# Charging cart for classroom laptops

**What and who for**
- A rolling, lockable cabinet that stores and charges a class set of laptops. Its top is a work surface.
- Schools share one set between rooms. Pupils take and return laptops; staff look after adapters and mains.

**Capacity and power**
- 20 laptops, up to 360 x 250 x 25 mm, stored with charging plugs in; 80 mm clear width for each.
- All charge together on 45 W adapters from one 120 V, 15 A socket (NEMA 5-15), up to 2 m away. The cord stows on the cart, and a tug on it must not reach the connections.
- Air inside at most 15 K above the room.

**Use**
- Pupils reach laptops but not adapters. Staff and pupil access lock separately.
- Locked, it resists a 200 N pull by hand and cannot be taken apart from outside by hand.
- Opens with 20 N or less, and leaves 700 mm of a 900 mm aisle free.

**Size, load and stability**
- Top level with standard 914 mm counters.
- Footprint within 1400 x 750 mm, wheels in any position.
- 227 kg on the top.
- Empty mass 100 kg or less, for two people at a step.
- Empty, stands a 150 N sideways push at the top edge. Loaded, stands on a 10 degree slope.

**Environment**
- Dry, heated classrooms, beside light-wood furniture it should match. Daily knocks.
- Mains parts must be safety-listed.

**Volume and cost**
- 300 a year, in batches.
- Factory cost $650 or less.

**Maker**
- A school-furniture plant with sheet-metal, welding, tube, wire, wood, panel, upholstery and paint departments. Outside suppliers offer castings, mouldings, extrusions, turned parts, plating, hardware and electrical units.

---

**Where twenty laptops go**

Each laptop needs 80 mm of width. One row of twenty takes 1600 mm, and the limit is 1400. Two rows back to back take up both long faces and leave none for the staff; on their long edges the laptops alone also fill 720 of the 750 mm. Stacked levels remain. The top is at 914 mm; a 32 mm worktop and 133 mm casters leave 749 mm of case. Three levels would get about 230 mm each, too low for a laptop 250 mm high. Two levels get 353 mm below and 342 mm above, under the top rail.

So pupils use one long face, with two levels of laptops on edge, and staff use the other. A partition 155 mm behind the service face separates them. It leaves 387 mm up to the storage doors: 360 mm for the longest laptop and 27 mm for a plug in its short edge. A case 20 mm shallower would take only about 340 mm there.

Two 50 mm slots let the charging leads through, but the adapters stay behind a separate lock. A small hand could reach through 50 mm, so a 6 mm plywood cover is screwed over each slot from the staff side. It has a 10 mm notch for the leads of each bay, and about 9,800 mm² of 6 mm slits for air.

Solid dividers would block air moving along the cabinet. I use ten hoops of 6 mm spring-steel wire at 102 mm pitch. Each passes through the shelf and is glued into the floor, so one hoop divides both levels. The bays are 96 mm clear, and 86 mm at the right end, where the vents' sleeves stand 5 mm in. At the left end the fan's screw tips would leave only 66 mm in the upper bay, so the nearest hoop stands 14 mm further in: 66 + 14 = 80 mm, and 82 mm beyond it.

**Doors in a 900 mm aisle**

Two hinged doors would each swing out about 550 mm and leave 350. Four narrow leaves still swing out about 275 mm and leave 625, short of 700. Sliding doors take no aisle. The price is that only 531 mm of the 1107 mm opening is clear at a time. The middle bay on each level is never fully uncovered, so I count 20 of the 22 bays.

Each door weighs about 5 kg. On plain acetal glides, with friction of 0.3, it needs 47 N x 0.3 = 14 N, so rollers aren't worth their cost. Two glides in the door's lower groove ride on one leg of an aluminium channel. An upper channel guides the top. A door has 7.5 mm of headroom and needs 5.5 mm to leave the lower leg, so it lifts out at mid-stroke. Near the ends of travel, nylon stops cut the lift to 3 mm, and a shut door stays in.

Shut doors overlap by 45 mm. A bought plunger lock in the outer door sends an 8 mm pin 7.5 mm into a brass strike in the inner one. The two doors then fill the opening and neither slides. At 200 N the pin bends over about 6 mm: 1250 Nmm on a section modulus of 50 mm³ is 25 MPa.

**A case with both sides open**

Steel sheet would be lighter, but it needs bending, painting and earthing, and it doesn't match the room. A moulded case with, say, $60,000 of tooling costs $200 a cabinet in the first year. Oak-faced plywood needs only router programs, which suits 300 a year and the cost aim.

The plywood comes to about 80 million mm³, or 52 kg at 650 kg/m³. The worktop adds 18 kg and the rest about 16: some 86 kg in 18 mm panels. In 25 mm panels it would be about 106 kg, over the limit.

With both long faces open, the glued partition has to resist racking. It is housed 8 mm into both ends and the floor, and stiffens the floor like the web of a beam. On the storage side a 120 x 22 mm plywood cleat under the floor does that job; it clears the wheels that swing beneath it by 9 mm. The ends bear on the floor over an 8 mm ledge: 1113 N on 8 x 598 mm is 0.23 MPa.

Solid oak rails join the ends at the top, hold the worktop and carry the upper tracks. The worktop is MDF faced with light oak laminate, with a bought soft plastic edging pressed into a kerf. It overhangs the ends by 38 mm, which covers the cord hooks, and the long faces by 13 mm, which covers the lock buttons.

**One socket for everything**

At seven-eighths efficiency and a power factor near 1, twenty 45 W adapters and a 5 W fan draw 1034 W, or 8.6 A. That is under the 12 A continuous rating of a 15 A circuit, but a power factor of 0.6 makes it 14.4 A, so a controller must then charge in turns. One strip with 21 outlets at 69 mm pitch would be longer than the opening. I buy two strips of 12. The upper one plugs into the lower, whose breaker limits the whole load; the fan takes another outlet, and 22 remain.

The lower strip's cord leaves through a grommet in the floor. Three grips squeeze its 9.3 mm jacket to 8 mm and are there to take a tug. Two hooks on the right end, 440 mm apart, hold about 2.7 m.

**Heat**

Adapters lose about 130 W, and I allow 90 W for the laptops. Vents alone, with 8,500 mm² free low down and as much 0.4 m higher, pass roughly 8 m³/h at 15 K, which removes about 40 W. So a bought 120 mm fan blows out high in the left end, and air enters by a vent on each level in the right end. At half its free-air 110 m³/h, 220 W warms the air by 12 K.

**Standing up to a push**

With the wheels trailing inward, the tipping line is 250 - 38 = 212 mm from the centreline. The partition and strips shift the centre of mass about 13 mm towards the service side. Taking a light 80 kg, the cabinet tips at 785 N x 199 / 914 = 171 N. Casters further out would stand a harder push, but their wheels would stick out more. With 227 kg on top and 58 kg of laptops and adapters it weighs about 370 kg. If three casters carry that, each takes 123 kg of its rated 135.

**Making and assembling it**

Panels, doors and slot covers are routed from stock sheet, with housings less than half the thickness deep, and varnished. Rails and edge bands are sawn oak. Tracks are extruded, sawn and drilled; hoops are bent on a wire machine; pulls and cord clamps are pressed and strikes turned. Locks, casters, strips, fan, vents and the other cord fittings are bought.

The floor gets its T-nuts and cleat first, then the partition and shelf, then both ends with the rails, all glued and squared. Hoops drop in through the shelf. Casters, vents, fan, slot covers, strips and cords follow, then the worktop. Tracks go in next, 2 mm shorter than the glued opening, and the doors last, inner before outer.

**Check against the brief**

- 20 laptops: met for size, with 27 mm for a plug in the short edge of a 360 mm laptop. Plug and lead bend are to be measured; if they need more, the plugs must be angled.
- 80 mm clear width: met as drawn, by 0.3 mm. The tightest is the upper bay beside the fan, with 80 mm at the screw tips. Bent wire can vary by more, so that hoop must move 1 mm further in, for 81 mm on both sides.
- Charging at 45 W: missed with many adapters, to be tested with the rest. It takes 8.6 A at a power factor of 1, but passes 12 A below 0.72, and many small adapters are near 0.6. Twenty 65 W adapters would draw at least 12.4 A, too much. Will the buyer accept turns?
- Socket 2 m away, cord stowed: met, about 2.7 m. Cord tug: to be tested.
- 15 K: estimated 12 K, to be tested with the slot covers on. The adapter side gets only the air that passes the covers and door gaps.
- Separate locks: met, if the two are ordered with different keys. Pupils kept from the adapters: missed, as the floor grommet is open 56 mm wide and needs a screwed cover, notched for the cord. The slot covers leave no opening wider than 10 mm; a hard push on them is to be tested. The fan's mains lead runs on the pupils' side and needs a cover too.
- 200 N pull: pin stress is low; the lock itself, and the tracks under an outward pull, are to be tested.
- No dismantling by hand: shut doors cannot lift out; they and the snap-in vents are to be tested.
- 20 N to open: 14 N calculated, to be tested.
- Aisle: met. Only the casters can project past the worktop: a wheel by 24 mm, a brake pedal by about 31 mm.
- Height 914 mm: met.
- Footprint: met as drawn, about 1219 x 692 mm with the wheels and brake pedals turned out. With the casters 25 mm further out, the width is 2 x (315 + 31 + 25) = 742 mm, so near 750 that it must be checked on the casters chosen.
- 227 kg on top: missed along one long edge, to be tested in the middle. I estimate that the storage opening closes by up to 7.2 mm after creep, against 7.5 mm of door headroom. Put along one long edge, about 155 kg tips an empty cabinet: 785 N x 199 / 103 = 1517 N. For 227 kg there, the tipping line must lie (2230 N x 315 + 785 N x 13) / 3015 N = 236 mm out. The casters must stand at least 25 mm further out, on cross-bars; their rating is to be worked out. Along one short edge about 195 kg tips it: 785 N x 432 / 177.5 = 1911 N. Lengthwise the line must lie 2230 N x 609.5 / 3015 N = 451 mm out, so the casters at least 19 mm further.
- Mass: met as drawn, about 86 kg. The changes still to come may add 14 kg at most, to be weighed.
- 150 N push: met, 171 N.
- 10 degrees: met for tipping, about 13 degrees with the load in the middle and its centre 100 mm above the top. Uphill, two braked casters would carry only about 13% of the weight and could not hold back 17%, so all four have brakes, to be tested there.
- Matching the room: met, with oak faces and edges on the case and doors and light oak laminate on the worktop. Only its bumper edging is black.
- Dry rooms, daily knocks: varnished plywood and laminated MDF suit dry rooms. The soft edging takes knocks at the top; those on doors and casters are to be tested.
- Listed mains parts: missed, as strips are not listed to feed one another; both rows, and any controller, must come as one listed unit. Its listing and the fan's are to be confirmed with the suppliers.
- Cost: not costed, and to be priced against the $650 before release. Routed panels and glides without rollers serve it; the slot covers, the four brakes and the changes still to come add to it.

Two smaller weak spots remain: the strips are held lengthwise only by the grip of their clips, and the upper strip's spare cord is coiled by hand. The listed unit must have end stops, and no link cord that needs coiling.

**Changes still to come**

The changes asked for above are not in the model that follows: one listed unit in place of the two strips, with a controller if the adapters need it, casters further out on cross-bars, a thicker storage rail, covers for the grommet and the fan's lead, and one hoop moved. All hold up its release.

design.py (build123d, millimetres) builds the pieces and their assembly, and ends with product, the parts list, where each made piece names the folder of its shop programs. Its other words: bodies: what moves as one, the first standing still; joins: how the copies of a body hold; joints: a tree, each at 0 in the pose drawn; after: joints that move first; holds_by: the pair that keeps a setting, or hand, or load; stops: copies that meet at the end of a range; rolls: how it runs on the floor; cables: drawn only; order: each copy with the way it comes from, and how far; show: about six seconds of the product at work; along: threaded on before the wire is fixed; in_place: wound, tied or threaded where it sits; carries: the load of its use; yearly: how many are made in a year; spec: the ratings, loads, sizes and flows of such a product. Part 1 of 2:

FILE: design.py
"""Mobile laptop charging cabinet: service face toward -y, storage face toward +y."""
from build123d import *


# Worktop
TOP_L, TOP_W, TOP_T, HEIGHT = 1219, 630, 32, 914
TOP_CORNER, EDGING_T, EDGING_CROWN, EDGING_R = 30, 7, 3, 4
SPINE_T, SPINE_W, KERF_W, KERF_DEPTH, EDGING_JOINT = 2.5, 12, 2.4, 13, 0.4  # the edging's spine, kerf and butt joint
CORE_SHAPE = (TOP_L - 2 * EDGING_T, TOP_W - 2 * EDGING_T, TOP_CORNER - EDGING_T)

# Case
CASE_L, CASE_W, BASE_Z = 1143, 604, 133
PLY, BAND, EASE = 18, 3, 1  # thickness of the edge bands
GLUE_GAP = 0.2
HOUSING, HOUSING_W = 8, PLY + GLUE_GAP  # glued housings and rebates
GRIP = 0.1  # oversize of fittings that are pressed into wood
CASE_H = HEIGHT - TOP_T - BASE_Z
INSIDE_L, PANEL_W = CASE_L - 2 * PLY, CASE_W - 2 * BAND
HOUSED_L = INSIDE_L + 2 * HOUSING
FLOOR_Z, TOP_Z = BASE_Z + PLY, HEIGHT - TOP_T
RAIL_W, RAIL_Z = 100, TOP_Z - PLY  # rail width
RAIL_Y = (CASE_W - RAIL_W) / 2
DOWEL_D, DOWEL_L, DOWEL_IN_END, DOWEL_YS = 8, 36, 12, (-32, 0, 32)
END_DOWEL_DEPTH, RAIL_DOWEL_DEPTH = DOWEL_IN_END + 1, DOWEL_L - DOWEL_IN_END + 2
END_DOWELS = [(side * RAIL_Y + y, CASE_H - PLY / 2) for side in (-1, 1) for y in DOWEL_YS]
TOP_SCREW_XS, TOP_SCREW_Y = (-480, -160, 160, 480), 235
TOP_SCREWS = [(x, side * TOP_SCREW_Y) for side in (-1, 1) for x in TOP_SCREW_XS]
PILOT = {3: 2, 3.5: 2.5, 4: 2.8, 4.8: 3.4}  # by screw size
CLEARANCE, HEAD = {3: 3.4, 3.5: 4, 4: 4.5, 4.8: 5.5, 8: 9}, {3: 6, 3.5: 7, 4: 8}
PILOT_DEPTH, TOP_PILOT_DEPTH = 15, 24
CLEAT_W, CLEAT_T, CLEAT_Y = 120, 22, 140  # stiffens the floor on the storage side, as the partition does on the other
CLEAT_HOLES = [(x, y) for y in (-40, 40) for x in (-510, -306, -102, 102, 306, 510)]
CLEAT_SCREWS = [(x, CLEAT_Y + y) for x, y in CLEAT_HOLES]

# Partition, shelf and hoops
WALL_Y, WALL_Z = -147, FLOOR_Z - HOUSING  # the partition's service face and lower edge
WALL_H = TOP_Z - WALL_Z
SLOT_L, SLOT_H, SLOT_ZS = 1002, 50, (603, 424)
COVER_L, COVER_H, COVER_T, COVER_SCREW_Y = 1030, 66, 6, 58  # over each slot, on the service side
NOTCH_W, NOTCH_H, SLIT_W, SLIT_H, SLIT_PITCH = 10, 33, 6, 34, 16.4
COVER_CUTS = [i * SLIT_PITCH for i in range(-30, 31)]  # every sixth is a notch for leads, the others are slits for air
NOTCH_XS, SLIT_XS = COVER_CUTS[::6], [x for i, x in enumerate(COVER_CUTS) if i % 6]
COVER_ZS, COVER_SCREW_XS = [z - SLOT_H / 2 for z in SLOT_ZS], [i * 160 for i in range(-3, 4)]
COVER_SCREWS = [(x, z + COVER_SCREW_Y) for z in COVER_ZS for x in COVER_SCREW_XS]
SHELF_Z, SHELF_W = 504, 389
SHELF_Y = WALL_Y + PLY - HOUSING + SHELF_W / 2
WIRE, HOOP_PITCH, HOOPS, HOOP_SPAN, HOOP_Y = 6, 102, 10, 180, 65
HOOP_H, HOOP_R, HOOP_FOOT = 620, 30, 12
HOOP_SEAT_D, HOOP_PASS_D = WIRE + GLUE_GAP, WIRE + 0.5
HOOP_XS = [(i - (HOOPS - 1) / 2) * HOOP_PITCH for i in range(HOOPS)]
HOOP_XS[0] += 14  # leaves 80 beside the fan's screws
HOOP_HOLES = [(x, HOOP_Y + side * HOOP_SPAN / 2) for side in (-1, 1) for x in HOOP_XS]

# Doors: each is grooved above and below, rides on one leg of a channel, and lifts out at mid-stroke
TRACK_W, TRACK_T, TRACK_H, UPPER_TRACK_H = 26, 2.5, 10, 16
TRACK_END_PLAY = 1  # at each end, so that a sawn track goes into the glued case
TRACK_L = INSIDE_L - 2 * TRACK_END_PLAY
TRACK_SCREW_XS = (-480, -160, 160, 480)
STOP_D, STOP_H, STOP_XS = 16, 4.5, TRACK_SCREW_XS[::3]  # in the upper track; they keep a shut door down
DOOR_W, DOOR_GAP, DOOR_LIFT, DOOR_SETBACK = 576, 4.5, 7.5, 2
DOOR_H = RAIL_Z - TRACK_T - DOOR_LIFT - DOOR_GAP - FLOOR_Z
LANE = TRACK_W - TRACK_T
TRACK_Y = CASE_W / 2 - DOOR_SETBACK - PLY / 2 - LANE / 2
TRACK_SCREWS = [(x, side * TRACK_Y) for side in (-1, 1) for x in TRACK_SCREW_XS]
DOOR_Z, DOOR_PANEL_W = FLOOR_Z + DOOR_GAP + DOOR_H / 2, DOOR_W - 2 * BAND
STROKE = INSIDE_L - DOOR_W
GLIDE_R, GLIDE_H, GLIDE_T, GLIDE_TIP, GLIDE_XS = 25, 8, 4, 1, (-220, 220)  # half-moon glides
GROOVE_W, GROOVE_DEPTHS = GLIDE_T - GRIP, {-1: TRACK_H - TRACK_T, 1: UPPER_TRACK_H - TRACK_T}  # lower and upper edge
GLIDE_Y = -DOOR_H / 2 + TRACK_H - DOOR_GAP + GLIDE_H - GLIDE_R  # centre of their arc
PULL_W, PULL_H, PULL_T, PULL_X = 34, 80, 0.6, DOOR_W / 2 - 51
CUP_W, CUP_H, CUP_DEPTH, CUP_R, CUP_LIP_R = 21, 60, 8, 5, 2.5
POCKET_DEPTH, POCKET_CHAMFER = CUP_DEPTH + GLUE_GAP, 2
LOCK_X, LOCK_BORE, LOCK_PROUD = -STROKE / 2, 22, 3
BUTTON_D, BUTTON_PROUD = 18, 14
PIN_D, LOCK_TRAVEL, LOCK_FLANGE, LOCK_SCREW_YS = 8, 10, 2, (-21, 21)
STRIKE_D, STRIKE_L, STRIKE_BORE, STRIKE_RIM_D, STRIKE_RIM = 16, 11, 12, 19, 1  # takes the pin 2 off centre
STRIKE_DEPTH = STRIKE_L + 1

# Cooling and cord exit
FAN_Y, FAN_Z = 70, 771
FAN, FAN_T, FAN_PITCH, FAN_HOLE = 120, 25, 105, 115  # standard 120 fan frame
FAN_SEAT = (FAN + 1, FAN + 1, 6.5)  # recess in the end's inner face
FAN_BOLTS = [(a * FAN_PITCH / 2, b * FAN_PITCH / 2) for a in (-1, 1) for b in (-1, 1)]
GUARD_WIRE, GUARD_RINGS = 1.8, (22, 28, 34, 40, 46, 52, 58)
VENT_D, VENT_ZS, VENT_SLOT, VENT_PITCH, VENT_SLOTS = 100, (280, 620), 5.5, 8, 11
RIB_W, RIB_H, CROSS_PITCH = 1.6, 5, 34  # ribs behind the vent's bars
GROMMET_D, GROMMET_AT = 60, (-250, -188)
COLLAR_RIM, COLLAR_WALL, COLLAR_L, COLLAR_PLAY, DRAFT = 5, 2, 23, 0.2, 0.3
TAB_W, TAB_L, TAB_SLIT, TAB_BARB, TAB_CATCH = 10, 21, 3, 1, PLY + 0.6  # snap tabs
LEAD_D, LEAD_Y, LEAD_Z = 5, -95, 730  # the fan's lead
P_CLIP_W, P_CLIP_T, P_CLIP_SCREW = 12, 1.5, 12

# Casters
CASTER_X, CASTER_Y = 470, 250
WHEEL_D, WHEEL_W, TREAD_R, TRAIL, AXLE_D = 102, 32, 12, 38, 10
CROWN_D, CROWN_TOP, CROWN_H, FORK_W, CASTER_T = 66, 12, 12, 44, 3
PLATE_SHAPE, PLATE_PITCH = (95, 63, 8), (76, 44.5)  # standard 3 x 1-3/4 in bolt pattern
TNUT_D, TNUT_L, TNUT_RIM_D, TNUT_RIM, WASHER_T = 10, 13, 22, 1.5, 2
PEDAL_TILT = 25
AXLE_DROP = BASE_Z - WHEEL_D / 2
CASTERS = [(a * CASTER_X, b * CASTER_Y) for b in (-1, 1) for a in (-1, 1)]
PLATE_HOLES = [(a * PLATE_PITCH[0] / 2, b * PLATE_PITCH[1] / 2) for a in (-1, 1) for b in (-1, 1)]
CASTER_BOLTS = [(x + u, y + v) for x, y in CASTERS for u, v in PLATE_HOLES]

# Outlet strips and cords
STRIP_L, STRIP_H, STRIP_T, STRIP_WALL, STRIP_CAP, STRIP_ZS = 952, 38, 32, 2, 3, (555, 376)
OUTLET_SHAPE, OUTLET_PROUD, OUTLET_PITCH, OUTLET_COUNT, FIRST_OUTLET = (28, 28, 3), 2, 69, 12, 317
OUTLETS = [(FIRST_OUTLET - i * OUTLET_PITCH, 0) for i in range(OUTLET_COUNT)]
SWITCH_X, SWITCH_SHAPE, RIVET_X, BUSH_X, BUSH_D, BUSH_H = 359, (20, 30), 386, 408, 19, 6
BREAKER_D, BREAKER_PROUD = 9, 6
BLADE, BLADES, EARTH, EARTH_D = (6.35, 1.5), [(4, -6.35), (4, 6.35)], (-7.9, 0), 4.8  # NEMA 5-15
BLADE_L, EARTH_L, PLUG_BODY, PLUG_L = 16, 21, 22, 34
CLIP_XS, CLIP_L, CLIP_T, CLIP_H = (-320, 320), 46, 1.5, 15
CLIP_BASE, CLIP_CATCH, CLIP_BARB, CLIP_SCREW_XS = 2.5, 12, 1.2, (-13, 13)
CLIP_SCREWS = [(x + u, z) for z in STRIP_ZS for x in CLIP_XS for u in CLIP_SCREW_XS]
CORD_D, HANK_SAG = 9.3, 24  # 14/3 SJT cord
BIGHT_R, BIGHT_ANGLES = 33, (-75, 0, 90, 180)  # the hank's end loops bend on 3 cord diameters or more
BIGHT_OUT, BIGHT_DROP, BIGHT_PITCH, BIGHT_TILT = 68, 4, 13, 10
CLAMP_W, CLAMP_T, CLAMP_R, CLAMP_BEND, CLAMP_FOOT, CLAMP_SCREW, CLAMP_TIP = 22, 2, 14, 2, 44, 34, 5
CLAMP_X, CLAMP_Z = 236, 515
CLAMP_SCREWS = [(x, CLAMP_Z - CLAMP_SCREW) for x in (CLAMP_X, -CLAMP_X)]
STRANDS = [(1, 0.5), (0.5, 1.4), (0, 0.5), (0, 2.3), (-1, 0.5), (-0.5, 1.4)]  # rise and stand-off in a clamp, in cord diameters

# Mains cord: gripped under the floor, wound on two hooks on the right end, its plug in a clip
HOOK_R, HOOK_RIM, HOOK_T, HOOK_L, HOOK_Y, HOOK_ZS, HOOK_SCREW_XS = 30, 20, 3, 36, -70, (270, 710), (-14, 14)
TURNS, TURN_R = 3, HOOK_R + CORD_D / 2
SADDLE_W, SADDLE_T, SADDLE_GAP, SADDLE_SCREW_YS = 16, 3, 8, (-14, 14)
SADDLES = [(x, HOOK_Y + TURN_R) for x in (-102, 204, 510)]
SADDLE_SCREWS = [(x, y + v) for x, y in SADDLES for v in SADDLE_SCREW_YS]
PLUG_Y, PLUG_Z, PLUG_OFF, PLUG_CLIP_BORE, PLUG_CLIP_SCREW, CORD_PAY_OUT = -150, 420, 16, 13.4, 15, 390
PLUG_CLIP_Z = PLUG_Z + PLUG_BODY + 1 + P_CLIP_W / 2
WRAP_SCREWS = [*[(HOOK_Y + u, z) for z in HOOK_ZS for u in HOOK_SCREW_XS], (PLUG_Y - PLUG_CLIP_SCREW, PLUG_CLIP_Z)]

ON_BASE = (Align.CENTER, Align.CENTER, Align.MIN)
HANGING = (Align.CENTER, Align.CENTER, Align.MAX)
FLIP, UPRIGHT = Rot(X=180), Rot(X=90)


def at_level(points, z):
    return [(x, y, z) for x, y in points]


def make_worktop():
    """Cut from board that is sold faced with light oak laminate and a backer; a kerf all round takes the edging."""
    with BuildPart() as top:
        with BuildSketch():
            RectangleRounded(*CORE_SHAPE)
        extrude(amount=TOP_T)
        with BuildSketch(Plane.XY.offset(TOP_T / 2)):
            offset(RectangleRounded(*CORE_SHAPE), -KERF_DEPTH, mode=Mode.SUBTRACT)
        extrude(amount=KERF_W / 2, both=True, mode=Mode.SUBTRACT)
        with Locations(TOP_SCREWS):
            Hole(PILOT[4] / 2, TOP_PILOT_DEPTH)
    return top.part


def end_housings(hand):
    """Centre and size of the floor's rebate, the partition's housing and the shelf's stopped one."""
    return [((0, PLY / 2), (PANEL_W, PLY)),
            ((hand * (WALL_Y + PLY / 2), CASE_H / 2), (HOUSING_W, CASE_H)),
            ((hand * SHELF_Y, SHELF_Z + PLY / 2 - BASE_Z), (SHELF_W + 2 * BAND, HOUSING_W, BAND))]


def end_panel(hand):
    """Inner face up; hand is 1 for the left end and -1 for the right."""
    *through, (shelf_at, shelf_shape) = end_housings(hand)
    with BuildPart() as end:
        Box(PANEL_W, CASE_H, PLY, align=(Align.CENTER, Align.MIN, Align.MIN))
        with BuildSketch(Plane.XY.offset(PLY)):
            for centre, size in through:
                with Locations(centre):
                    Rectangle(*size)
            with Locations(shelf_at):
                RectangleRounded(*shelf_shape)
        extrude(amount=-HOUSING, mode=Mode.SUBTRACT)
        with Locations(at_level(END_DOWELS, PLY)):
            Hole(DOWEL_D / 2, END_DOWEL_DEPTH)
    return end.part


def make_fan_end():
    with BuildPart() as end:
        add(end_panel(1))
        with BuildSketch(Plane.XY.offset(PLY)), Locations((FAN_Y, FAN_Z - BASE_Z)):
            RectangleRounded(*FAN_SEAT)
        extrude(amount=-HOUSING, mode=Mode.SUBTRACT)
        with Locations((FAN_Y, FAN_Z - BASE_Z)):
            Hole(FAN_HOLE / 2)
            with Locations(FAN_BOLTS):
                Hole(CLEARANCE[4] / 2)
        with Locations((LEAD_Y, LEAD_Z - P_CLIP_SCREW - BASE_Z, PLY)):
            Hole(PILOT[4.8] / 2, PILOT_DEPTH)
    return end.part


def make_vent_end():
    with BuildPart() as end:
        add(end_panel(-1))
        with Locations([(-FAN_Y, z - BASE_Z) for z in VENT_ZS]):
            Hole(VENT_D / 2)
        with Locations([(-y, z - BASE_Z) for y, z in WRAP_SCREWS]):
            Hole(PILOT[4.8] / 2, PILOT_DEPTH)
    return end.part


def make_floor():
    with BuildPart() as floor:
        Box(HOUSED_L, PANEL_W, PLY, align=ON_BASE)
        with Locations((0, WALL_Y + PLY / 2, PLY)):
            Box(HOUSED_L, HOUSING_W, HOUSING, align=HANGING, mode=Mode.SUBTRACT)
        with Locations(CLEAT_SCREWS):
            Hole(PILOT[3.5] / 2, PILOT_DEPTH)
        with Locations(SADDLE_SCREWS):
            Hole(PILOT[4.8] / 2, PILOT_DEPTH)
        with Locations(at_level(CASTER_BOLTS, PLY)):
            CounterBoreHole(TNUT_D / 2, TNUT_RIM_D / 2, TNUT_RIM)
        with Locations(at_level(HOOP_HOLES, PLY)):
            Hole(HOOP_SEAT_D / 2, HOOP_FOOT)
        with Locations(at_level(TRACK_SCREWS, PLY)):
            Hole(PILOT[3] / 2, PILOT_DEPTH)
        with Locations(GROMMET_AT):
            Hole(GROMMET_D / 2)
    return floor.part


def make_cleat():
    with BuildPart() as cleat:
        Box(INSIDE_L, CLEAT_W, CLEAT_T, align=ON_BASE)
        with Locations([Pos(x, y) * FLIP for x, y in CLEAT_HOLES]):
            CounterSinkHole(CLEARANCE[3.5] / 2, HEAD[3.5] / 2, counter_sink_angle=90)
    return cleat.part


def make_partition():
    """Service face up."""
    with BuildPart() as partition:
        with BuildSketch():
            Rectangle(HOUSED_L, WALL_H, align=(Align.CENTER, Align.MIN))
            with Locations([(0, z - WALL_Z) for z in SLOT_ZS]):
                SlotOverall(SLOT_L, SLOT_H, mode=Mode.SUBTRACT)
        extrude(amount=PLY)
        rims = [wire for face in partition.faces().filter_by(Plane.XY) for wire in face.inner_wires()]
        chamfer([edge for rim in rims for edge in rim.edges()], EASE)
        with Locations((0, SHELF_Z + PLY / 2 - WALL_Z)):
            Box(HOUSED_L, HOUSING_W, HOUSING, align=ON_BASE, mode=Mode.SUBTRACT)
        for size, screws in ((3, CLIP_SCREWS + COVER_SCREWS), (4.8, CLAMP_SCREWS)):
            with Locations([(x, z - WALL_Z, PLY) for x, z in screws]):
                Hole(PILOT[size] / 2, PILOT_DEPTH)
    return partition.part


def make_slot_cover():
    """Service face up; the notches are open below, so that leads with plugs on them can be laid in."""
    with BuildPart() as cover:
        with BuildSketch():
            Rectangle(COVER_L, COVER_H, align=(Align.CENTER, Align.MIN))
            with Locations([(x, 0) for x in NOTCH_XS]):
                SlotOverall(2 * NOTCH_H, NOTCH_W, rotation=90, mode=Mode.SUBTRACT)
            with Locations([(x, SLOT_H / 2) for x in SLIT_XS]):
                SlotOverall(SLIT_H, SLIT_W, rotation=90, mode=Mode.SUBTRACT)
        extrude(amount=COVER_T)
        with Locations([(x, COVER_SCREW_Y, COVER_T) for x in COVER_SCREW_XS]):
            CounterSinkHole(CLEARANCE[3] / 2, HEAD[3] / 2, counter_sink_angle=90)
    return cover.part


def make_shelf():
    with BuildPart() as shelf:
        Box(HOUSED_L, SHELF_W, PLY, align=ON_BASE)
        with Locations([(x, y - SHELF_Y) for x, y in HOOP_HOLES]):
            Hole(HOOP_PASS_D / 2)
    return shelf.part


def make_rail():
    """Underside up, show edge toward +y."""
    with BuildPart() as rail:
        Box(INSIDE_L, RAIL_W, PLY)
        with Locations([(x, TOP_SCREW_Y - RAIL_Y, PLY / 2) for x in TOP_SCREW_XS]):
            CounterSinkHole(CLEARANCE[4] / 2, HEAD[4] / 2, counter_sink_angle=90)
        with Locations([(x, TRACK_Y - RAIL_Y, PLY / 2) for x in TRACK_SCREW_XS]):
            Hole(PILOT[3] / 2, PILOT_DEPTH)
        with Locations(Plane.YZ.offset(-INSIDE_L / 2), Plane.YZ.offset(INSIDE_L / 2)):
            with Locations([(y, 0) for y in DOWEL_YS]):
                Hole(DOWEL_D / 2, RAIL_DOWEL_DEPTH)
    return rail.part


def edge_band(length):
    with BuildPart() as band:
        Box(length, PLY, BAND, align=ON_BASE)
        chamfer(band.edges().filter_by(Axis.X).group_by(Axis.Z)[-1], EASE)
    return band.part


def make_end_band():
    return edge_band(CASE_H)


def make_long_band():
    return edge_band(INSIDE_L)


def door_section():
    """Grooved along the upper and the lower edge."""
    with BuildSketch() as section:
        Rectangle(DOOR_H, PLY, align=(Align.CENTER, Align.MIN))
        for edge, depth in GROOVE_DEPTHS.items():
            with Locations((edge * (DOOR_H - depth) / 2, PLY / 2)):
                Rectangle(depth, GROOVE_W, mode=Mode.SUBTRACT)
    return section.sketch


def door_panel(pull_x):
    """Show face up."""
    with BuildPart() as door:
        with BuildSketch(Plane.YZ):
            add(door_section())
        extrude(amount=DOOR_PANEL_W / 2, both=True)
        with Locations([(x, GLIDE_Y, PLY / 2) for x in GLIDE_XS]):
            Cylinder(GLIDE_R, GROOVE_W, mode=Mode.SUBTRACT)
        with BuildSketch(Plane.XY.offset(PLY)), Locations((pull_x, 0)):
            SlotOverall(CUP_H, CUP_W, rotation=90)
        extrude(amount=-POCKET_DEPTH, mode=Mode.SUBTRACT)
        chamfer(door.faces().sort_by(Axis.Z)[-1].inner_wires()[0].edges(), POCKET_CHAMFER)
    return door.part


def make_outer_door():
    with BuildPart() as door:
        add(door_panel(PULL_X))
        with Locations((LOCK_X, 0)):
            Hole(LOCK_BORE / 2)
        with Locations([(LOCK_X, y) for y in LOCK_SCREW_YS]):
            Hole(PILOT[3] / 2, PILOT_DEPTH)
    return door.part


def make_inner_door():
    with BuildPart() as door:
        add(door_panel(-PULL_X))
        with Locations((-LOCK_X, 0, PLY)):
            Hole(STRIKE_D / 2, STRIKE_DEPTH)
    return door.part


def make_door_band():
    with BuildPart() as band:
        extrude(door_section(), amount=BAND / 2, both=True)
    return band.part


def channel(height):
    with BuildPart() as track:
        with BuildSketch(Plane.YZ):
            Rectangle(TRACK_W, height, align=(Align.CENTER, Align.MIN))
            with Locations((0, TRACK_T)):
                Rectangle(TRACK_W - 2 * TRACK_T, height, align=(Align.CENTER, Align.MIN), mode=Mode.SUBTRACT)
        extrude(amount=TRACK_L / 2, both=True)
        with Locations([(x, 0, TRACK_T) for x in TRACK_SCREW_XS]):
            CounterSinkHole(CLEARANCE[3] / 2, HEAD[3] / 2, counter_sink_angle=90)
    return track.part

def make_track():
    return channel(TRACK_H)


def make_upper_track():
    return channel(UPPER_TRACK_H)


def make_glide():
    with BuildPart() as glide:
        with BuildSketch() as moon:
            Circle(GLIDE_R + GRIP / 2)
            split(bisect_by=Plane.ZX.offset(GLIDE_R - GLIDE_H))
            fillet(moon.vertices().group_by(Axis.Y)[0], GLIDE_TIP)
        extrude(amount=GLIDE_T / 2, both=True)
    return glide.part


def pull_form(inset, size):
    """The pull's underside, moved in by inset, as a solid below a plate of the given size."""
    with BuildPart() as form:
        with BuildSketch(Plane.XY.offset(inset)):
            SlotOverall(CUP_H - GLUE_GAP - 2 * inset, CUP_W - GLUE_GAP - 2 * inset, rotation=90)
        extrude(amount=-CUP_DEPTH)
        fillet(form.edges().group_by(Axis.Z)[0], CUP_R - inset)
        with Locations((0, 0, inset)):
            Box(*size, align=ON_BASE)
        fillet(form.faces().filter_by(Plane.XY).sort_by(Axis.Z)[1].inner_wires()[0].edges(), CUP_LIP_R + inset)
    return form.part


def make_pull():
    with BuildPart() as pull:
        add(pull_form(0, (PULL_W, PULL_H, PULL_T)))
        add(pull_form(PULL_T, (PULL_W, PULL_H, PULL_T)), mode=Mode.SUBTRACT)
        uprights = pull.edges().filter_by(Axis.Z).group_by(Axis.Y)
        fillet(uprights[0] + uprights[-1], 1.5)
    return pull.part


def make_strike():
    """Takes the lock's pin; its shank is knurled."""
    with BuildPart() as strike:
        Cylinder((STRIKE_D + GRIP) / 2, STRIKE_L, align=HANGING)
        chamfer(strike.edges().sort_by(Axis.Z)[0], EASE / 2)
        Cylinder(STRIKE_RIM_D / 2, STRIKE_RIM, align=ON_BASE)
        Hole(STRIKE_BORE / 2)
    return strike.part


def make_hoop():
    """One hoop divides both levels: its legs pass through the shelf."""
    half = HOOP_SPAN / 2
    with BuildPart() as hoop:
        with BuildLine(Plane.YZ):
            FilletPolyline((-half, 0), (-half, HOOP_H), (half, HOOP_H), (half, 0), radius=HOOP_R)
        with BuildSketch(), Locations((0, -half)):
            Circle(WIRE / 2)
        sweep()
        chamfer(hoop.edges().group_by(Axis.Z)[0], EASE / 2)
    return hoop.part

def make_cord_clamp():
    """A one-hole strap: foot on z = 0, screwed down over the spare cord, which runs along x."""
    outer = CLAMP_R + CLAMP_T
    with BuildPart() as clamp:
        with BuildSketch(Plane.YZ):
            with BuildLine():
                FilletPolyline((-CLAMP_FOOT, 0), (-CLAMP_R, 0), (-CLAMP_R, CLAMP_R), radius=CLAMP_BEND + CLAMP_T)
                CenterArc((0, CLAMP_R), CLAMP_R, 0, 180)
                Polyline((CLAMP_R, CLAMP_R), (CLAMP_R, CLAMP_TIP), (outer, CLAMP_TIP), (outer, CLAMP_R))
                CenterArc((0, CLAMP_R), outer, 0, 180)
                FilletPolyline((-outer, CLAMP_R), (-outer, CLAMP_T), (-CLAMP_FOOT, CLAMP_T), radius=CLAMP_BEND)
                Line((-CLAMP_FOOT, CLAMP_T), (-CLAMP_FOOT, 0))
            make_face()
        extrude(amount=CLAMP_W / 2, both=True)
        with Locations((0, -CLAMP_SCREW)):
            Hole(CLEARANCE[4.8] / 2)
    return clamp.part


# Bought units

def make_edging():
    """T-moulding from the coil, tapped into the worktop's kerf and trimmed flush with both faces."""
    x, y, half, land = CORE_SHAPE[0] / 2, CORE_SHAPE[1] / 2, TOP_T / 2, EDGING_T - EDGING_CROWN
    with BuildPart() as edging:
        with BuildLine():
            FilletPolyline((x, EDGING_JOINT), (x, y), (-x, y), (-x, -y), (x, -y), (x, 0), radius=CORE_SHAPE[2])
        with BuildSketch(Plane.XZ.shift_origin((x, 0, 0)).offset(-EDGING_JOINT)) as section:
            with BuildLine():
                Polyline((land, half), (0, half), (0, -half), (land, -half))
                ThreePointArc((land, -half), (EDGING_T, 0), (land, half))
            make_face()
            fillet(section.vertices().group_by(Axis.X)[-1], EDGING_R)
            Rectangle(SPINE_W, SPINE_T, align=(Align.MAX, Align.CENTER))
        sweep()
    return edging.part


def make_lift_stop():
    with BuildPart() as stop:
        Cylinder(STOP_D / 2, STOP_H, align=ON_BASE)
        with Locations((0, 0, STOP_H)):
            CounterSinkHole(CLEARANCE[3] / 2, HEAD[3] / 2, counter_sink_angle=90)
    return stop.part


def make_lock_body():
    with BuildPart() as body:
        with BuildSketch():
            SlotCenterToCenter(2 * LOCK_SCREW_YS[1], LOCK_BORE + 2, rotation=90)
        extrude(amount=-LOCK_FLANGE)
        Cylinder(LOCK_BORE / 2 - 0.1, PLY + LOCK_PROUD, align=ON_BASE)
        with Locations((0, 0, PLY + LOCK_PROUD)):
            CounterBoreHole(PIN_D / 2 + 0.05, BUTTON_D / 2 + 0.05, PLY + LOCK_PROUD)
        with Locations([Pos(0, y, -LOCK_FLANGE) * FLIP for y in LOCK_SCREW_YS]):
            CounterSinkHole(CLEARANCE[3] / 2, HEAD[3] / 2, counter_sink_angle=90)
    return body.part


def make_lock_plunger():
    with BuildPart() as plunger:
        with Locations((0, 0, LOCK_TRAVEL)):
            Cylinder(BUTTON_D / 2, PLY + BUTTON_PROUD - LOCK_TRAVEL, align=ON_BASE)
            Cylinder(PIN_D / 2, LOCK_TRAVEL + LOCK_FLANGE, align=HANGING)
        rims = plunger.edges().sort_by(Axis.Z)
        chamfer([rims[0], rims[-1]], EASE)
        with Locations((0, 0, PLY + BUTTON_PROUD)):
            Box(2.5, 9, 12, align=HANGING, mode=Mode.SUBTRACT)  # keyway
    return plunger.part


def make_caster_plate():
    with BuildPart() as plate:
        with BuildSketch():
            RectangleRounded(*PLATE_SHAPE)
            with Locations(PLATE_HOLES):
                Circle(CLEARANCE[8] / 2, mode=Mode.SUBTRACT)
        extrude(amount=-CASTER_T)
        Cylinder(CROWN_D / 2 - CASTER_T, CROWN_TOP, align=HANGING)  # ball race
    return plate.part


def make_caster_fork():
    crown, leg, shoulder = CROWN_D / 2, FORK_W / 2, -CROWN_TOP - CROWN_H
    knee, toe = shoulder - 35, -AXLE_DROP - 12
    with BuildPart() as fork:
        with BuildSketch(Plane.YZ) as side:
            Polygon((-14, -CROWN_TOP), (-14, shoulder), (TRAIL - 10, toe), (TRAIL + 14, toe),
                    (TRAIL + 8, knee), (14, -CROWN_TOP), align=None)
            fillet(side.vertices().group_by(Axis.Y)[0], 11)
        extrude(amount=crown)
        with BuildSketch(Plane.XZ):
            outside = [(leg, toe), (leg, knee), (crown - 5, shoulder), (crown - 5, -CROWN_TOP)]
            Polygon(*outside, *[(x - CASTER_T, z) for x, z in reversed(outside)], align=None)
        extrude(amount=WHEEL_D, both=True, mode=Mode.INTERSECT)
        mirror(about=Plane.YZ)
        with Locations((0, 0, shoulder)):
            Cylinder(crown, CROWN_H, align=ON_BASE)
        with Locations(Pos(0, TRAIL, -AXLE_DROP) * Rot(Y=-90)):
            Cylinder(AXLE_D / 2, FORK_W + 4 * CASTER_T)
            with Locations((0, 0, leg), (0, 0, -leg - 2 * CASTER_T)):
                Cylinder(8, CASTER_T, align=ON_BASE)  # axle heads
    return fork.part


def make_caster_wheel():
    with BuildPart() as wheel:
        Cylinder(WHEEL_D / 2, WHEEL_W)
        fillet(wheel.edges().filter_by(GeomType.CIRCLE), TREAD_R)
        with Locations((0, 0, WHEEL_W / 2), (0, 0, -WHEEL_W / 2)):
            Hole(36, 8)  # dished web
        Cylinder(14, FORK_W - 2 * CASTER_T - 0.4)  # hub
        Hole(AXLE_D / 2 + 0.05)
    return wheel.part


def make_brake_pedal():
    """A rocker on the axle: one tread sets the brake, the other frees it."""
    with BuildPart() as pedal:
        with BuildSketch(Plane.YZ):
            Polygon((-42, -10), (42, -10), (42, -5), (10, 12), (-10, 12), (-42, -5), align=None)
            Circle(AXLE_D / 2 + 0.05, mode=Mode.SUBTRACT)
        extrude(amount=CASTER_T)
        with BuildSketch(Plane.XY.offset(-10)) as treads:
            with Locations((17, -32), (17, 32)):
                Rectangle(34, 20)
            fillet(treads.vertices().group_by(Axis.X)[-1], 6)
        extrude(amount=CASTER_T)
    return pedal.part


def make_fan_frame():
    with BuildPart() as frame:
        with BuildSketch():
            RectangleRounded(FAN, FAN, 6)
            Circle(FAN_HOLE / 2, mode=Mode.SUBTRACT)
            with Locations(FAN_BOLTS):
                Circle(CLEARANCE[4] / 2, mode=Mode.SUBTRACT)
        extrude(amount=FAN_T)
        with BuildSketch():  # motor plate and struts
            Circle(25)
            Rectangle(FAN, 5)
            Rectangle(5, FAN)
        extrude(amount=5)
        Cylinder(4, FAN_T / 2, align=ON_BASE)
    return frame.part


def make_fan_rotor():
    with BuildPart() as rotor:
        with Locations((0, 0, FAN_T / 2 + 2)), PolarLocations(38, 5):
            Box(42, 30, 1.5, rotation=(25, 0, 0))
        Cylinder(FAN_HOLE / 2 - 2, FAN_T, align=ON_BASE, mode=Mode.INTERSECT)
        with Locations((0, 0, 6)):
            Cylinder(25, FAN_T - 8, align=ON_BASE)
        Hole(4.05, FAN_T / 2)
    return rotor.part


def make_fan_guard():
    with BuildPart() as guard:
        with BuildSketch():  # hub, spokes and eyes
            Circle(16)
            for angle in (45, -45):
                Rectangle(FAN_PITCH * 2 ** 0.5, GUARD_WIRE, rotation=angle)
            with Locations(FAN_BOLTS):
                Circle(CLEARANCE[4] / 2 + GUARD_WIRE)
                Circle(CLEARANCE[4] / 2, mode=Mode.SUBTRACT)
        extrude(amount=GUARD_WIRE)
        with Locations((0, 0, GUARD_WIRE + 0.5)):
            for radius in GUARD_RINGS:
                Torus(radius, GUARD_WIRE / 2)
    return guard.part


def make_strip_outlets():
    """The strip's black parts: carrier, end caps, breaker button, twelve NEMA 5-15R outlets and the cord bush."""
    face = Plane.XY.offset(STRIP_T + OUTLET_PROUD)
    with BuildPart() as strip:
        with Locations((0, 0, STRIP_T / 2)):
            Box(STRIP_L, STRIP_H - 2 * STRIP_WALL, STRIP_T - 2 * STRIP_WALL)
            with GridLocations(STRIP_L - STRIP_CAP, 0, 2, 1):
                Box(STRIP_CAP, STRIP_H, STRIP_T)
            with Locations(Plane.YZ.offset(STRIP_L / 2)):
                Cylinder(BREAKER_D / 2, BREAKER_PROUD, align=ON_BASE)
        with Locations((BUSH_X, 0, STRIP_T + BUSH_H)):
            Cylinder(BUSH_D / 2, BUSH_H + STRIP_WALL, align=HANGING)
        fillet(strip.edges().sort_by(Axis.Z)[-1], 3)
        with BuildSketch(face), Locations(OUTLETS):
            RectangleRounded(*OUTLET_SHAPE)
        extrude(amount=-OUTLET_PROUD - STRIP_WALL)
        with BuildSketch(face), Locations(OUTLETS):
            with Locations(BLADES):
                Rectangle(BLADE[0] + 2, BLADE[1] + 0.5)
            with Locations(EARTH):
                Circle(EARTH_D / 2 - 0.02)
        extrude(amount=-EARTH_L - 1, mode=Mode.SUBTRACT)
    return strip.part


def make_strip_switch():
    with BuildPart() as switch:
        with Locations((SWITCH_X, 0, STRIP_T - STRIP_WALL)):
            Box(SWITCH_SHAPE[0] + 4, SWITCH_SHAPE[1], STRIP_WALL / 2, align=ON_BASE)  # catches
            Box(*SWITCH_SHAPE, STRIP_WALL + 3, align=ON_BASE)
            Box(11, 22, STRIP_WALL + 6, align=ON_BASE)  # rocker
        fillet(switch.edges().group_by(Axis.Z)[-1], 2)
    return switch.part


def clip_barbs(length):
    """Square-faced hooks with a lead-in on the clip's arms, and the grooves along the strip that take them."""
    side = STRIP_H / 2
    with BuildPart() as barbs:
        with BuildSketch(Plane.YZ):
            Polygon((side - CLIP_BARB, CLIP_CATCH), (side, CLIP_CATCH), (side, CLIP_H), align=None)
        extrude(amount=length / 2, both=True)
        mirror(about=Plane.XZ)
    return barbs.part


def make_strip_housing():
    with BuildPart() as housing:
        with BuildSketch(Plane.YZ):
            RectangleRounded(STRIP_H, STRIP_T, STRIP_WALL, align=(Align.CENTER, Align.MIN))
            with Locations((0, STRIP_T / 2)):
                Rectangle(STRIP_H - 2 * STRIP_WALL, STRIP_T - 2 * STRIP_WALL, mode=Mode.SUBTRACT)
        extrude(amount=STRIP_L / 2 - STRIP_CAP, both=True)
        add(clip_barbs(STRIP_L), mode=Mode.SUBTRACT)
        with BuildSketch(Plane.XY.offset(STRIP_T)):
            with Locations(OUTLETS):
                RectangleRounded(*OUTLET_SHAPE)
            with Locations((BUSH_X, 0)):
                Circle(BUSH_D / 2)
        extrude(amount=-STRIP_WALL, mode=Mode.SUBTRACT)
        add(make_strip_switch(), mode=Mode.SUBTRACT)
        with Locations((RIVET_X, 0, STRIP_T)):
            Cone(3.5, 2, 1.5, align=ON_BASE)  # rivet
    return housing.part


def make_strip_clip():
    with BuildPart() as clip:
        with BuildSketch(Plane.YZ):
            with Locations((0, -CLIP_BASE)):
                Rectangle(STRIP_H + 2 * CLIP_T, CLIP_BASE + CLIP_H, align=(Align.CENTER, Align.MIN))
            Rectangle(STRIP_H, CLIP_H, align=(Align.CENTER, Align.MIN), mode=Mode.SUBTRACT)
        extrude(amount=CLIP_L / 2, both=True)
        add(clip_barbs(CLIP_L))
        with Locations([(x, 0) for x in CLIP_SCREW_XS]):
            CounterSinkHole(CLEARANCE[3] / 2, HEAD[3] / 2, counter_sink_angle=90)
    return clip.part


def make_plug():
    with BuildPart() as plug:
        with BuildSketch():
            RectangleRounded(26, 23, 6)
        extrude(amount=PLUG_BODY, taper=4)
        Cone(9, 6, PLUG_L, align=ON_BASE)
        with Locations(BLADES):
            Box(*BLADE, BLADE_L, align=HANGING)
        with Locations(EARTH):
            Cylinder(EARTH_D / 2, EARTH_L, align=HANGING)
    return plug.part


def collar(bore):
    """A flanged sleeve that is pushed into a round hole; two tabs snap behind the panel."""
    radius, catch = bore / 2, -TAB_CATCH
    inside, outside, rim = radius - COLLAR_WALL, radius - COLLAR_PLAY, radius + COLLAR_RIM
    with BuildPart() as sleeve:
        with BuildSketch(Plane.XZ):
            Polygon((inside + EASE, -COLLAR_L), (outside - DRAFT, -COLLAR_L), (radius + TAB_BARB, catch - EASE),
                    (radius + TAB_BARB, catch), (inside + EASE, catch), align=None)
        revolve(axis=Axis.Z)
        Box(2 * rim, TAB_W, COLLAR_L, align=HANGING, mode=Mode.INTERSECT)
        with BuildSketch(Plane.XZ) as wall:
            Polygon((inside + DRAFT, -COLLAR_L), (outside - DRAFT, -COLLAR_L), (outside, 0), (rim, 0),
                    (rim, COLLAR_WALL), (inside, COLLAR_WALL), (inside, 0), align=None)
            fillet(wall.vertices().group_by(Axis.Y)[-1].sort_by(Axis.X)[-1], EASE)
        revolve(axis=Axis.Z)
        with BuildSketch(Plane.XY.offset(-COLLAR_L)), GridLocations(0, TAB_W + TAB_SLIT - EASE, 1, 2):
            Rectangle(2 * rim, TAB_SLIT)
        extrude(amount=TAB_L, taper=1, mode=Mode.SUBTRACT)
    return sleeve.part


def make_vent():
    with BuildPart() as vent:
        with BuildSketch(), GridLocations(VENT_PITCH, 0, VENT_SLOTS - 1, 1):
            Rectangle(RIB_W, VENT_D)
        extrude(amount=-RIB_H, taper=1)
        with BuildSketch(), GridLocations(0, CROSS_PITCH, 1, 2):
            Rectangle(VENT_D, RIB_W)
        extrude(amount=-RIB_H, taper=1)
        Cylinder((VENT_D - COLLAR_WALL) / 2, RIB_H, align=HANGING, mode=Mode.INTERSECT)
        Cylinder(VENT_D / 2, COLLAR_WALL, align=ON_BASE)
        add(collar(VENT_D))
        with BuildSketch():
            with GridLocations(VENT_PITCH, 0, VENT_SLOTS, 1):
                Rectangle(VENT_SLOT, VENT_D)
            Circle(VENT_D / 2 - 2 * COLLAR_WALL, mode=Mode.INTERSECT)
            with GridLocations(0, CROSS_PITCH, 1, 2):
                Rectangle(VENT_D, VENT_PITCH - VENT_SLOT, mode=Mode.SUBTRACT)
        extrude(amount=COLLAR_WALL, mode=Mode.SUBTRACT)
    return vent.part


def make_grommet():
    with BuildPart() as grommet:
        add(collar(GROMMET_D))
        fillet(grommet.faces().sort_by(Axis.Z)[-1].inner_wires()[0].edges(), 1.5)
    return grommet.part


def make_lead_clip():
    with BuildPart() as clip:
        with BuildSketch(Plane.YZ):
            with Locations((0, LEAD_D / 2 + P_CLIP_T)):
                Circle(LEAD_D / 2 + P_CLIP_T)
                Circle(LEAD_D / 2, mode=Mode.SUBTRACT)
            Rectangle(P_CLIP_SCREW + P_CLIP_W / 2, P_CLIP_T, align=(Align.MAX, Align.MIN))
        extrude(amount=P_CLIP_W / 2, both=True)
        with Locations((0, -P_CLIP_SCREW)):
            Hole(CLEARANCE[4.8] / 2)
    return clip.part


def make_cord_grip():
    """A saddle that is lower than the cord: its two screws squeeze the jacket against the floor."""
    with BuildPart() as saddle:
        with BuildSketch(Plane.YZ):
            with Locations((0, SADDLE_GAP - CORD_D / 2)):
                Circle(CORD_D / 2 + SADDLE_T)
            Rectangle(2 * SADDLE_SCREW_YS[1] + SADDLE_W, 2 * SADDLE_T)
            SlotOverall(2 * SADDLE_GAP, CORD_D, rotation=90, mode=Mode.SUBTRACT)
        extrude(amount=SADDLE_W / 2, both=True)
        split(bisect_by=Plane.XY)
        with Locations([(0, y) for y in SADDLE_SCREW_YS]):
            Hole(CLEARANCE[4.8] / 2)
    return saddle.part


def make_cord_hook():
    """A half drum with a rim toward +y."""
    with BuildPart() as hook:
        with BuildSketch(Plane.XZ) as wall:
            Polygon((0, 0), (HOOK_R, 0), (HOOK_R, HOOK_L - HOOK_T), (HOOK_R + HOOK_RIM, HOOK_L - HOOK_T), (HOOK_R + HOOK_RIM, HOOK_L),
                    (HOOK_R - HOOK_T, HOOK_L), (HOOK_R - HOOK_T, HOOK_T), (0, HOOK_T), align=None)
            fillet(wall.vertices().group_by(Axis.X)[-1], EASE)
        revolve(axis=Axis.Z)
        split(bisect_by=Plane.ZX.offset(-HOOK_R / 3))
        with Locations([(x, 0) for x in HOOK_SCREW_XS]):
            Hole(CLEARANCE[4.8] / 2)
    return hook.part


def make_plug_clip():
    """An open ring on a foot; it is a little tighter than the plug's neck."""
    with BuildPart() as clip:
        with BuildSketch(Plane.YZ):
            Rectangle(PLUG_CLIP_SCREW + P_CLIP_W / 2, P_CLIP_T, align=(Align.MAX, Align.MIN))
            Rectangle(2 * P_CLIP_T, PLUG_OFF, align=(Align.CENTER, Align.MIN))
            with Locations((0, PLUG_OFF)):
                Circle(PLUG_CLIP_BORE / 2 + P_CLIP_T)
                Circle(PLUG_CLIP_BORE / 2, mode=Mode.SUBTRACT)
                Rectangle(CORD_D + 2, PLUG_CLIP_BORE, align=(Align.CENTER, Align.MIN), mode=Mode.SUBTRACT)
        extrude(amount=P_CLIP_W / 2, both=True)
        with Locations((0, -PLUG_CLIP_SCREW)):
            Hole(CLEARANCE[4.8] / 2)
    return clip.part


def make_tee_nut():
    with BuildPart() as nut:
        Cylinder(TNUT_RIM_D / 2 - 0.2, TNUT_RIM, align=HANGING)
        Cylinder((TNUT_D + GRIP) / 2, TNUT_L, align=HANGING)
        Hole(4)
    return nut.part


def make_dowel():
    with BuildPart() as dowel:
        Cylinder(DOWEL_D / 2 - 0.03, DOWEL_L, align=ON_BASE)
        chamfer(dowel.edges().filter_by(GeomType.CIRCLE), EASE)
    return dowel.part


def turned(*profile):
    with BuildPart() as part:
        with BuildSketch(Plane.XZ):
            Polygon(*profile, align=None)
        revolve(axis=Axis.Z)
    return part.part


def make_wood_screw(d, length):
    return turned((0, -length), (d / 2, 1.2 * d - length), (d / 2, -d / 2), (d, 0), (0, 0))


def make_pan_screw(d, length):
    return turned((0, -length), (d / 2, -length), (d / 2, 0), (d, 0), (d, 0.4 * d), (0.6 * d, 0.8 * d), (0, 0.8 * d))


def make_washer():
    return turned((4.1, 0), (7.4, 0), (7.4, WASHER_T), (4.1, WASHER_T))  # pressed flat


def make_caster_bolt():
    with BuildPart() as bolt:
        with BuildSketch():
            RegularPolygon(6.5, 6, major_radius=False)
        extrude(amount=5.3)
        Cylinder(4, 20, align=HANGING)
    return bolt.part


def make_fan_nut():
    with BuildPart() as nut:
        with BuildSketch():
            RegularPolygon(3.5, 6, major_radius=False)
        extrude(amount=5)
        Hole(2)
    return nut.part


# Places
FACES = [Rot(Z=0), Rot(Z=180)]  # service, storage
LEFT, RIGHT = [face * Plane.YZ.offset(-CASE_L / 2).location for face in FACES]
FAN_OUTLET = LEFT * Pos(FAN_Y, FAN_Z)
FAN_PLACE = FAN_OUTLET * Pos(Z=PLY - HOUSING)
LEAD_CLIP = LEFT * Pos(LEAD_Y, LEAD_Z, PLY)


def door_place(face, lane, end):
    """lane: 1 outer, -1 inner; end: -1 left, 1 right, seen from that face."""
    return FACES[face] * Pos(end * STROKE / 2, -TRACK_Y - lane * LANE / 2 + PLY / 2, DOOR_Z) * UPRIGHT


def on_wall(x, z, off=0):
    return Pos(x, WALL_Y - off, z) * UPRIGHT


def on_right(y, z):
    return RIGHT * Pos(-y, z) * Rot(Y=180)


OUTER_DOORS = [door_place(0, 1, -1), door_place(1, 1, 1)]
INNER_DOORS = [door_place(0, -1, -1), door_place(1, -1, -1)]
DOORS = OUTER_DOORS + INNER_DOORS
TRACKS = [face * Pos(0, -TRACK_Y, FLOOR_Z) for face in FACES]
UPPER_TRACKS = [face * Pos(0, -TRACK_Y, RAIL_Z) * FLIP for face in FACES]
LIFT_STOPS = [track * Pos(x, 0, TRACK_T) for track in UPPER_TRACKS for x in STOP_XS]

SWIVELS = [Pos(x, y, BASE_Z) * FACES[y > 0] for x, y in CASTERS]  # all four wheels trail inward
AXLES = [swivel * Pos(0, TRAIL, -AXLE_DROP) for swivel in SWIVELS]
STRIPS = [on_wall(0, z, CLIP_BASE) * Rot(Z=turn) for z, turn in zip(STRIP_ZS, (0, 180))]
FAN_PLUG, LINK_PLUG = [strip * Pos(*OUTLETS[-1], STRIP_T + OUTLET_PROUD) for strip in STRIPS]
CORD_GRIPS = [Pos(x, y, BASE_Z) * FLIP for x, y in SADDLES]
HOOKS = [on_right(HOOK_Y, z) * Rot(Z=turn) for z, turn in zip(HOOK_ZS, (180, 0))]
PLUG_CLIP = on_right(PLUG_Y, PLUG_CLIP_Z) * Rot(Z=-90)
MAINS_PLUG = Pos(CASE_L / 2 + PLUG_OFF, PLUG_Y, PLUG_Z) * Rot(Z=90)
CORD_DROP = (CASE_L / 2 + PLUG_OFF, PLUG_Y, PLUG_CLIP_Z + P_CLIP_W)

if __name__ == "__main__":
    rail, dowel, end_band, long_band = make_rail(), make_dowel(), make_end_band(), make_long_band()
    outer_door, inner_door, door_band = make_outer_door(), make_inner_door(), make_door_band()
    track, glide, pull, strike = make_track(), make_glide(), make_pull(), make_strike()
    lock_body, plunger, hoop, vent = make_lock_body(), make_lock_plunger(), make_hoop(), make_vent()
    plate, fork, wheel, pedal = make_caster_plate(), make_caster_fork(), make_caster_wheel(), make_brake_pedal()
    tee_nut, washer, caster_bolt = make_tee_nut(), make_washer(), make_caster_bolt()
    guard, fan_screw, fan_nut = make_fan_guard(), make_pan_screw(4, 45), make_fan_nut()
    housing, outlets, switch = make_strip_housing(), make_strip_outlets(), make_strip_switch()
    clip, clamp, plug, clamp_screw = make_strip_clip(), make_cord_clamp(), make_plug(), make_pan_screw(4.8, 16)
    screw, cleat_screw, top_screw = make_wood_screw(3, 16), make_wood_screw(3.5, 35), make_wood_screw(4, 40)
    upper_track, lift_stop, stop_screw = make_upper_track(), make_lift_stop(), make_wood_screw(3, 20)

    cord_grip, hook, slot_cover = make_cord_grip(), make_cord_hook(), make_slot_cover()
    assembly = Compound(children=[
        Pos(Z=BASE_Z) * make_floor(),  # Floor-1
        LEFT * Pos(Y=BASE_Z) * make_fan_end(),  # Fan end-1
        RIGHT * Pos(Y=BASE_Z) * make_vent_end(),  # Vent end-1
        on_wall(0, WALL_Z, -PLY) * make_partition(),  # Partition-1
        Pos(0, SHELF_Y, SHELF_Z) * make_shelf(),  # Shelf-1
        *[on_wall(0, z) * slot_cover for z in COVER_ZS],  # Slot cover
        *[on_wall(x, z, COVER_T) * stop_screw for x, z in COVER_SCREWS],  # Cover screw
        *[face * Pos(0, -RAIL_Y, RAIL_Z + PLY / 2) * FLIP * rail for face in FACES],  # Rail
        *[end * Pos(y, BASE_Z + z, PLY - DOWEL_IN_END) * dowel for end in (LEFT, RIGHT) for y, z in END_DOWELS],  # Dowel
        *[face * Pos(side * (CASE_L - PLY) / 2, -PANEL_W / 2, BASE_Z + CASE_H / 2) * Rot(90, 0, 90) * end_band
          for face in FACES for side in (-1, 1)],  # End band
        *[face * Pos(0, -PANEL_W / 2, BASE_Z + PLY / 2) * UPRIGHT * long_band for face in FACES],  # Long band
        Pos(0, SHELF_Y + SHELF_W / 2, SHELF_Z + PLY / 2) * Rot(X=-90) * long_band,  # Long band-3
        *[Pos(x, HOOP_Y, FLOOR_Z - HOOP_FOOT) * hoop for x in HOOP_XS],  # Hoop
        Pos(Z=TOP_Z) * make_worktop(),  # Worktop-1
        Pos(Z=TOP_Z + TOP_T / 2) * make_edging(),  # Edging-1
        *[Pos(x, y, RAIL_Z) * FLIP * top_screw for x, y in TOP_SCREWS],  # Top screw
        *[place * track for place in TRACKS],  # Track
        *[place * upper_track for place in UPPER_TRACKS],  # Upper track
        *[place * Pos(x, 0, TRACK_T) * screw for place in TRACKS for x in TRACK_SCREW_XS],  # Track screw
        *[place * Pos(x, 0, TRACK_T) * screw for place in UPPER_TRACKS for x in TRACK_SCREW_XS[1:-1]],  # Track screw
        *[place * lift_stop for place in LIFT_STOPS],  # Lift stop
        *[place * Pos(Z=STOP_H) * stop_screw for place in LIFT_STOPS],  # Stop screw
        *[door * outer_door for door in OUTER_DOORS],  # Outer door
        *[door * inner_door for door in INNER_DOORS],  # Inner door
        *[Pos(X=side * (DOOR_W - BAND) / 2) * door * Plane.YZ.location * door_band
          for door in DOORS for side in (-1, 1)],  # Door band
        *[door * Pos(x, GLIDE_Y, PLY / 2) * glide for door in DOORS for x in GLIDE_XS],  # Glide
        *[door * Pos(side * PULL_X, 0, PLY) * pull for door, side in zip(DOORS, (1, 1, -1, -1))],  # Pull
        *[door * Pos(X=LOCK_X) * lock_body for door in OUTER_DOORS],  # Lock body
        *[door * Pos(X=LOCK_X) * plunger for door in OUTER_DOORS],  # Lock plunger
        *[door * Pos(LOCK_X, y, -LOCK_FLANGE) * FLIP * screw for door in OUTER_DOORS for y in LOCK_SCREW_YS],  # Lock screw
        *[door * Pos(-LOCK_X, 0, PLY) * strike for door in INNER_DOORS],  # Strike
        *[swivel * plate for swivel in SWIVELS],  # Caster plate
        *[swivel * fork for swivel in SWIVELS],  # Caster fork
        *[axle * Rot(Y=90) * wheel for axle in AXLES],  # Caster wheel
        *[axle * Pos(X=FORK_W / 2) * Rot(X=-PEDAL_TILT) * pedal for axle in AXLES],  # Brake pedal
        Pos(0, CLEAT_Y, BASE_Z - CLEAT_T) * make_cleat(),  # Cleat-1
        *[Pos(x, y, BASE_Z - CLEAT_T) * FLIP * cleat_screw for x, y in CLEAT_SCREWS],  # Cleat screw
        *[Pos(x, y, FLOOR_Z) * tee_nut for x, y in CASTER_BOLTS],  # Tee nut
        *[Pos(x, y, BASE_Z - CASTER_T) * FLIP * washer for x, y in CASTER_BOLTS],  # Washer
        *[Pos(x, y, BASE_Z - CASTER_T - WASHER_T) * FLIP * caster_bolt for x, y in CASTER_BOLTS],  # Caster bolt
        FAN_PLACE * make_fan_frame(),  # Fan frame-1
        FAN_PLACE * make_fan_rotor(),  # Fan rotor-1
        FAN_OUTLET * FLIP * guard,  # Fan guard-1
        FAN_PLACE * Pos(Z=FAN_T) * guard,  # Fan guard-2
        *[FAN_OUTLET * Pos(u, v, -GUARD_WIRE) * FLIP * fan_screw for u, v in FAN_BOLTS],  # Fan screw
        *[FAN_PLACE * Pos(u, v, FAN_T + GUARD_WIRE) * fan_nut for u, v in FAN_BOLTS],  # Fan nut
        *[on_right(FAN_Y, z) * vent for z in VENT_ZS],  # Vent
        Pos(*GROMMET_AT, FLOOR_Z) * make_grommet(),  # Grommet-1
        *[strip * housing for strip in STRIPS],  # Strip housing
        *[strip * outlets for strip in STRIPS],  # Strip outlets
        *[strip * switch for strip in STRIPS],  # Strip switch
        *[strip * Pos(X=x) * clip for strip in STRIPS for x in CLIP_XS],  # Strip clip
        *[on_wall(x, z, CLIP_BASE) * screw for x, z in CLIP_SCREWS],  # Clip screw
        LEAD_CLIP * make_lead_clip(),  # Lead clip-1
        *[on_wall(x, CLAMP_Z) * clamp for x, _ in CLAMP_SCREWS],  # Cord clamp
        *[place * cord_grip for place in CORD_GRIPS],  # Cord grip
        *[place * hook for place in HOOKS],  # Cord hook
        PLUG_CLIP * make_plug_clip(),  # Plug clip-1
        *[Pos(x, y, BASE_Z - SADDLE_T) * FLIP * clamp_screw for x, y in SADDLE_SCREWS],  # Clamp screw
        *[place * Pos(x, 0, HOOK_T) * clamp_screw for place in HOOKS for x in HOOK_SCREW_XS],  # Clamp screw
        *[on_wall(x, z, CLAMP_T) * clamp_screw for x, z in CLAMP_SCREWS],  # Clamp screw
        LEAD_CLIP * Pos(0, -P_CLIP_SCREW, P_CLIP_T) * clamp_screw,  # Clamp screw-13
        PLUG_CLIP * Pos(0, -PLUG_CLIP_SCREW, P_CLIP_T) * clamp_screw,  # Clamp screw-14
        *[place * plug for place in (FAN_PLUG, LINK_PLUG, MAINS_PLUG)],  # Plug
    ])

X, Y, Z = Vector(1, 0, 0), Vector(0, 1, 0), Vector(0, 0, 1)
DOOR_NAMES = ["service outer", "storage outer", "service inner", "storage inner"]
DOOR_PANELS = ["Outer door-1", "Outer door-2", "Inner door-1", "Inner door-2"]
DOOR_WAYS = [X, X, X, -X]
LOCK_NAMES, OUTWARD = ["service lock", "storage lock"], [-Y, Y]
CASTER = "swivel plate caster, 102 wheel, 133 high, 135 kg, ball bearing, with side brake"
LOCK = "keyed plunger lock for sliding doors, 22 bore, with return spring and catch"
STRIP = "outlet strip 120 V 15 A, 12 x NEMA 5-15R, earthed housing, with switch, breaker, 4.5 m 14/3 SJT cord and strain relief"
FAN_UNIT = "EC axial fan 120 x 25, 120 V 5 W, 110 m3/h, plastic frame, double insulated, with lead"


def copies(name, count, group=0):
    """The names in one group of count copies."""
    return [f"{name}-{group * count + i + 1}" for i in range(count)]


def put(names, way, travel=50):
    return {"put": names, "from": way, "travel": travel}


def built_aside(name, first, *steps):
    return {"group": name, "steps": [{"put": [first]}, *steps]}
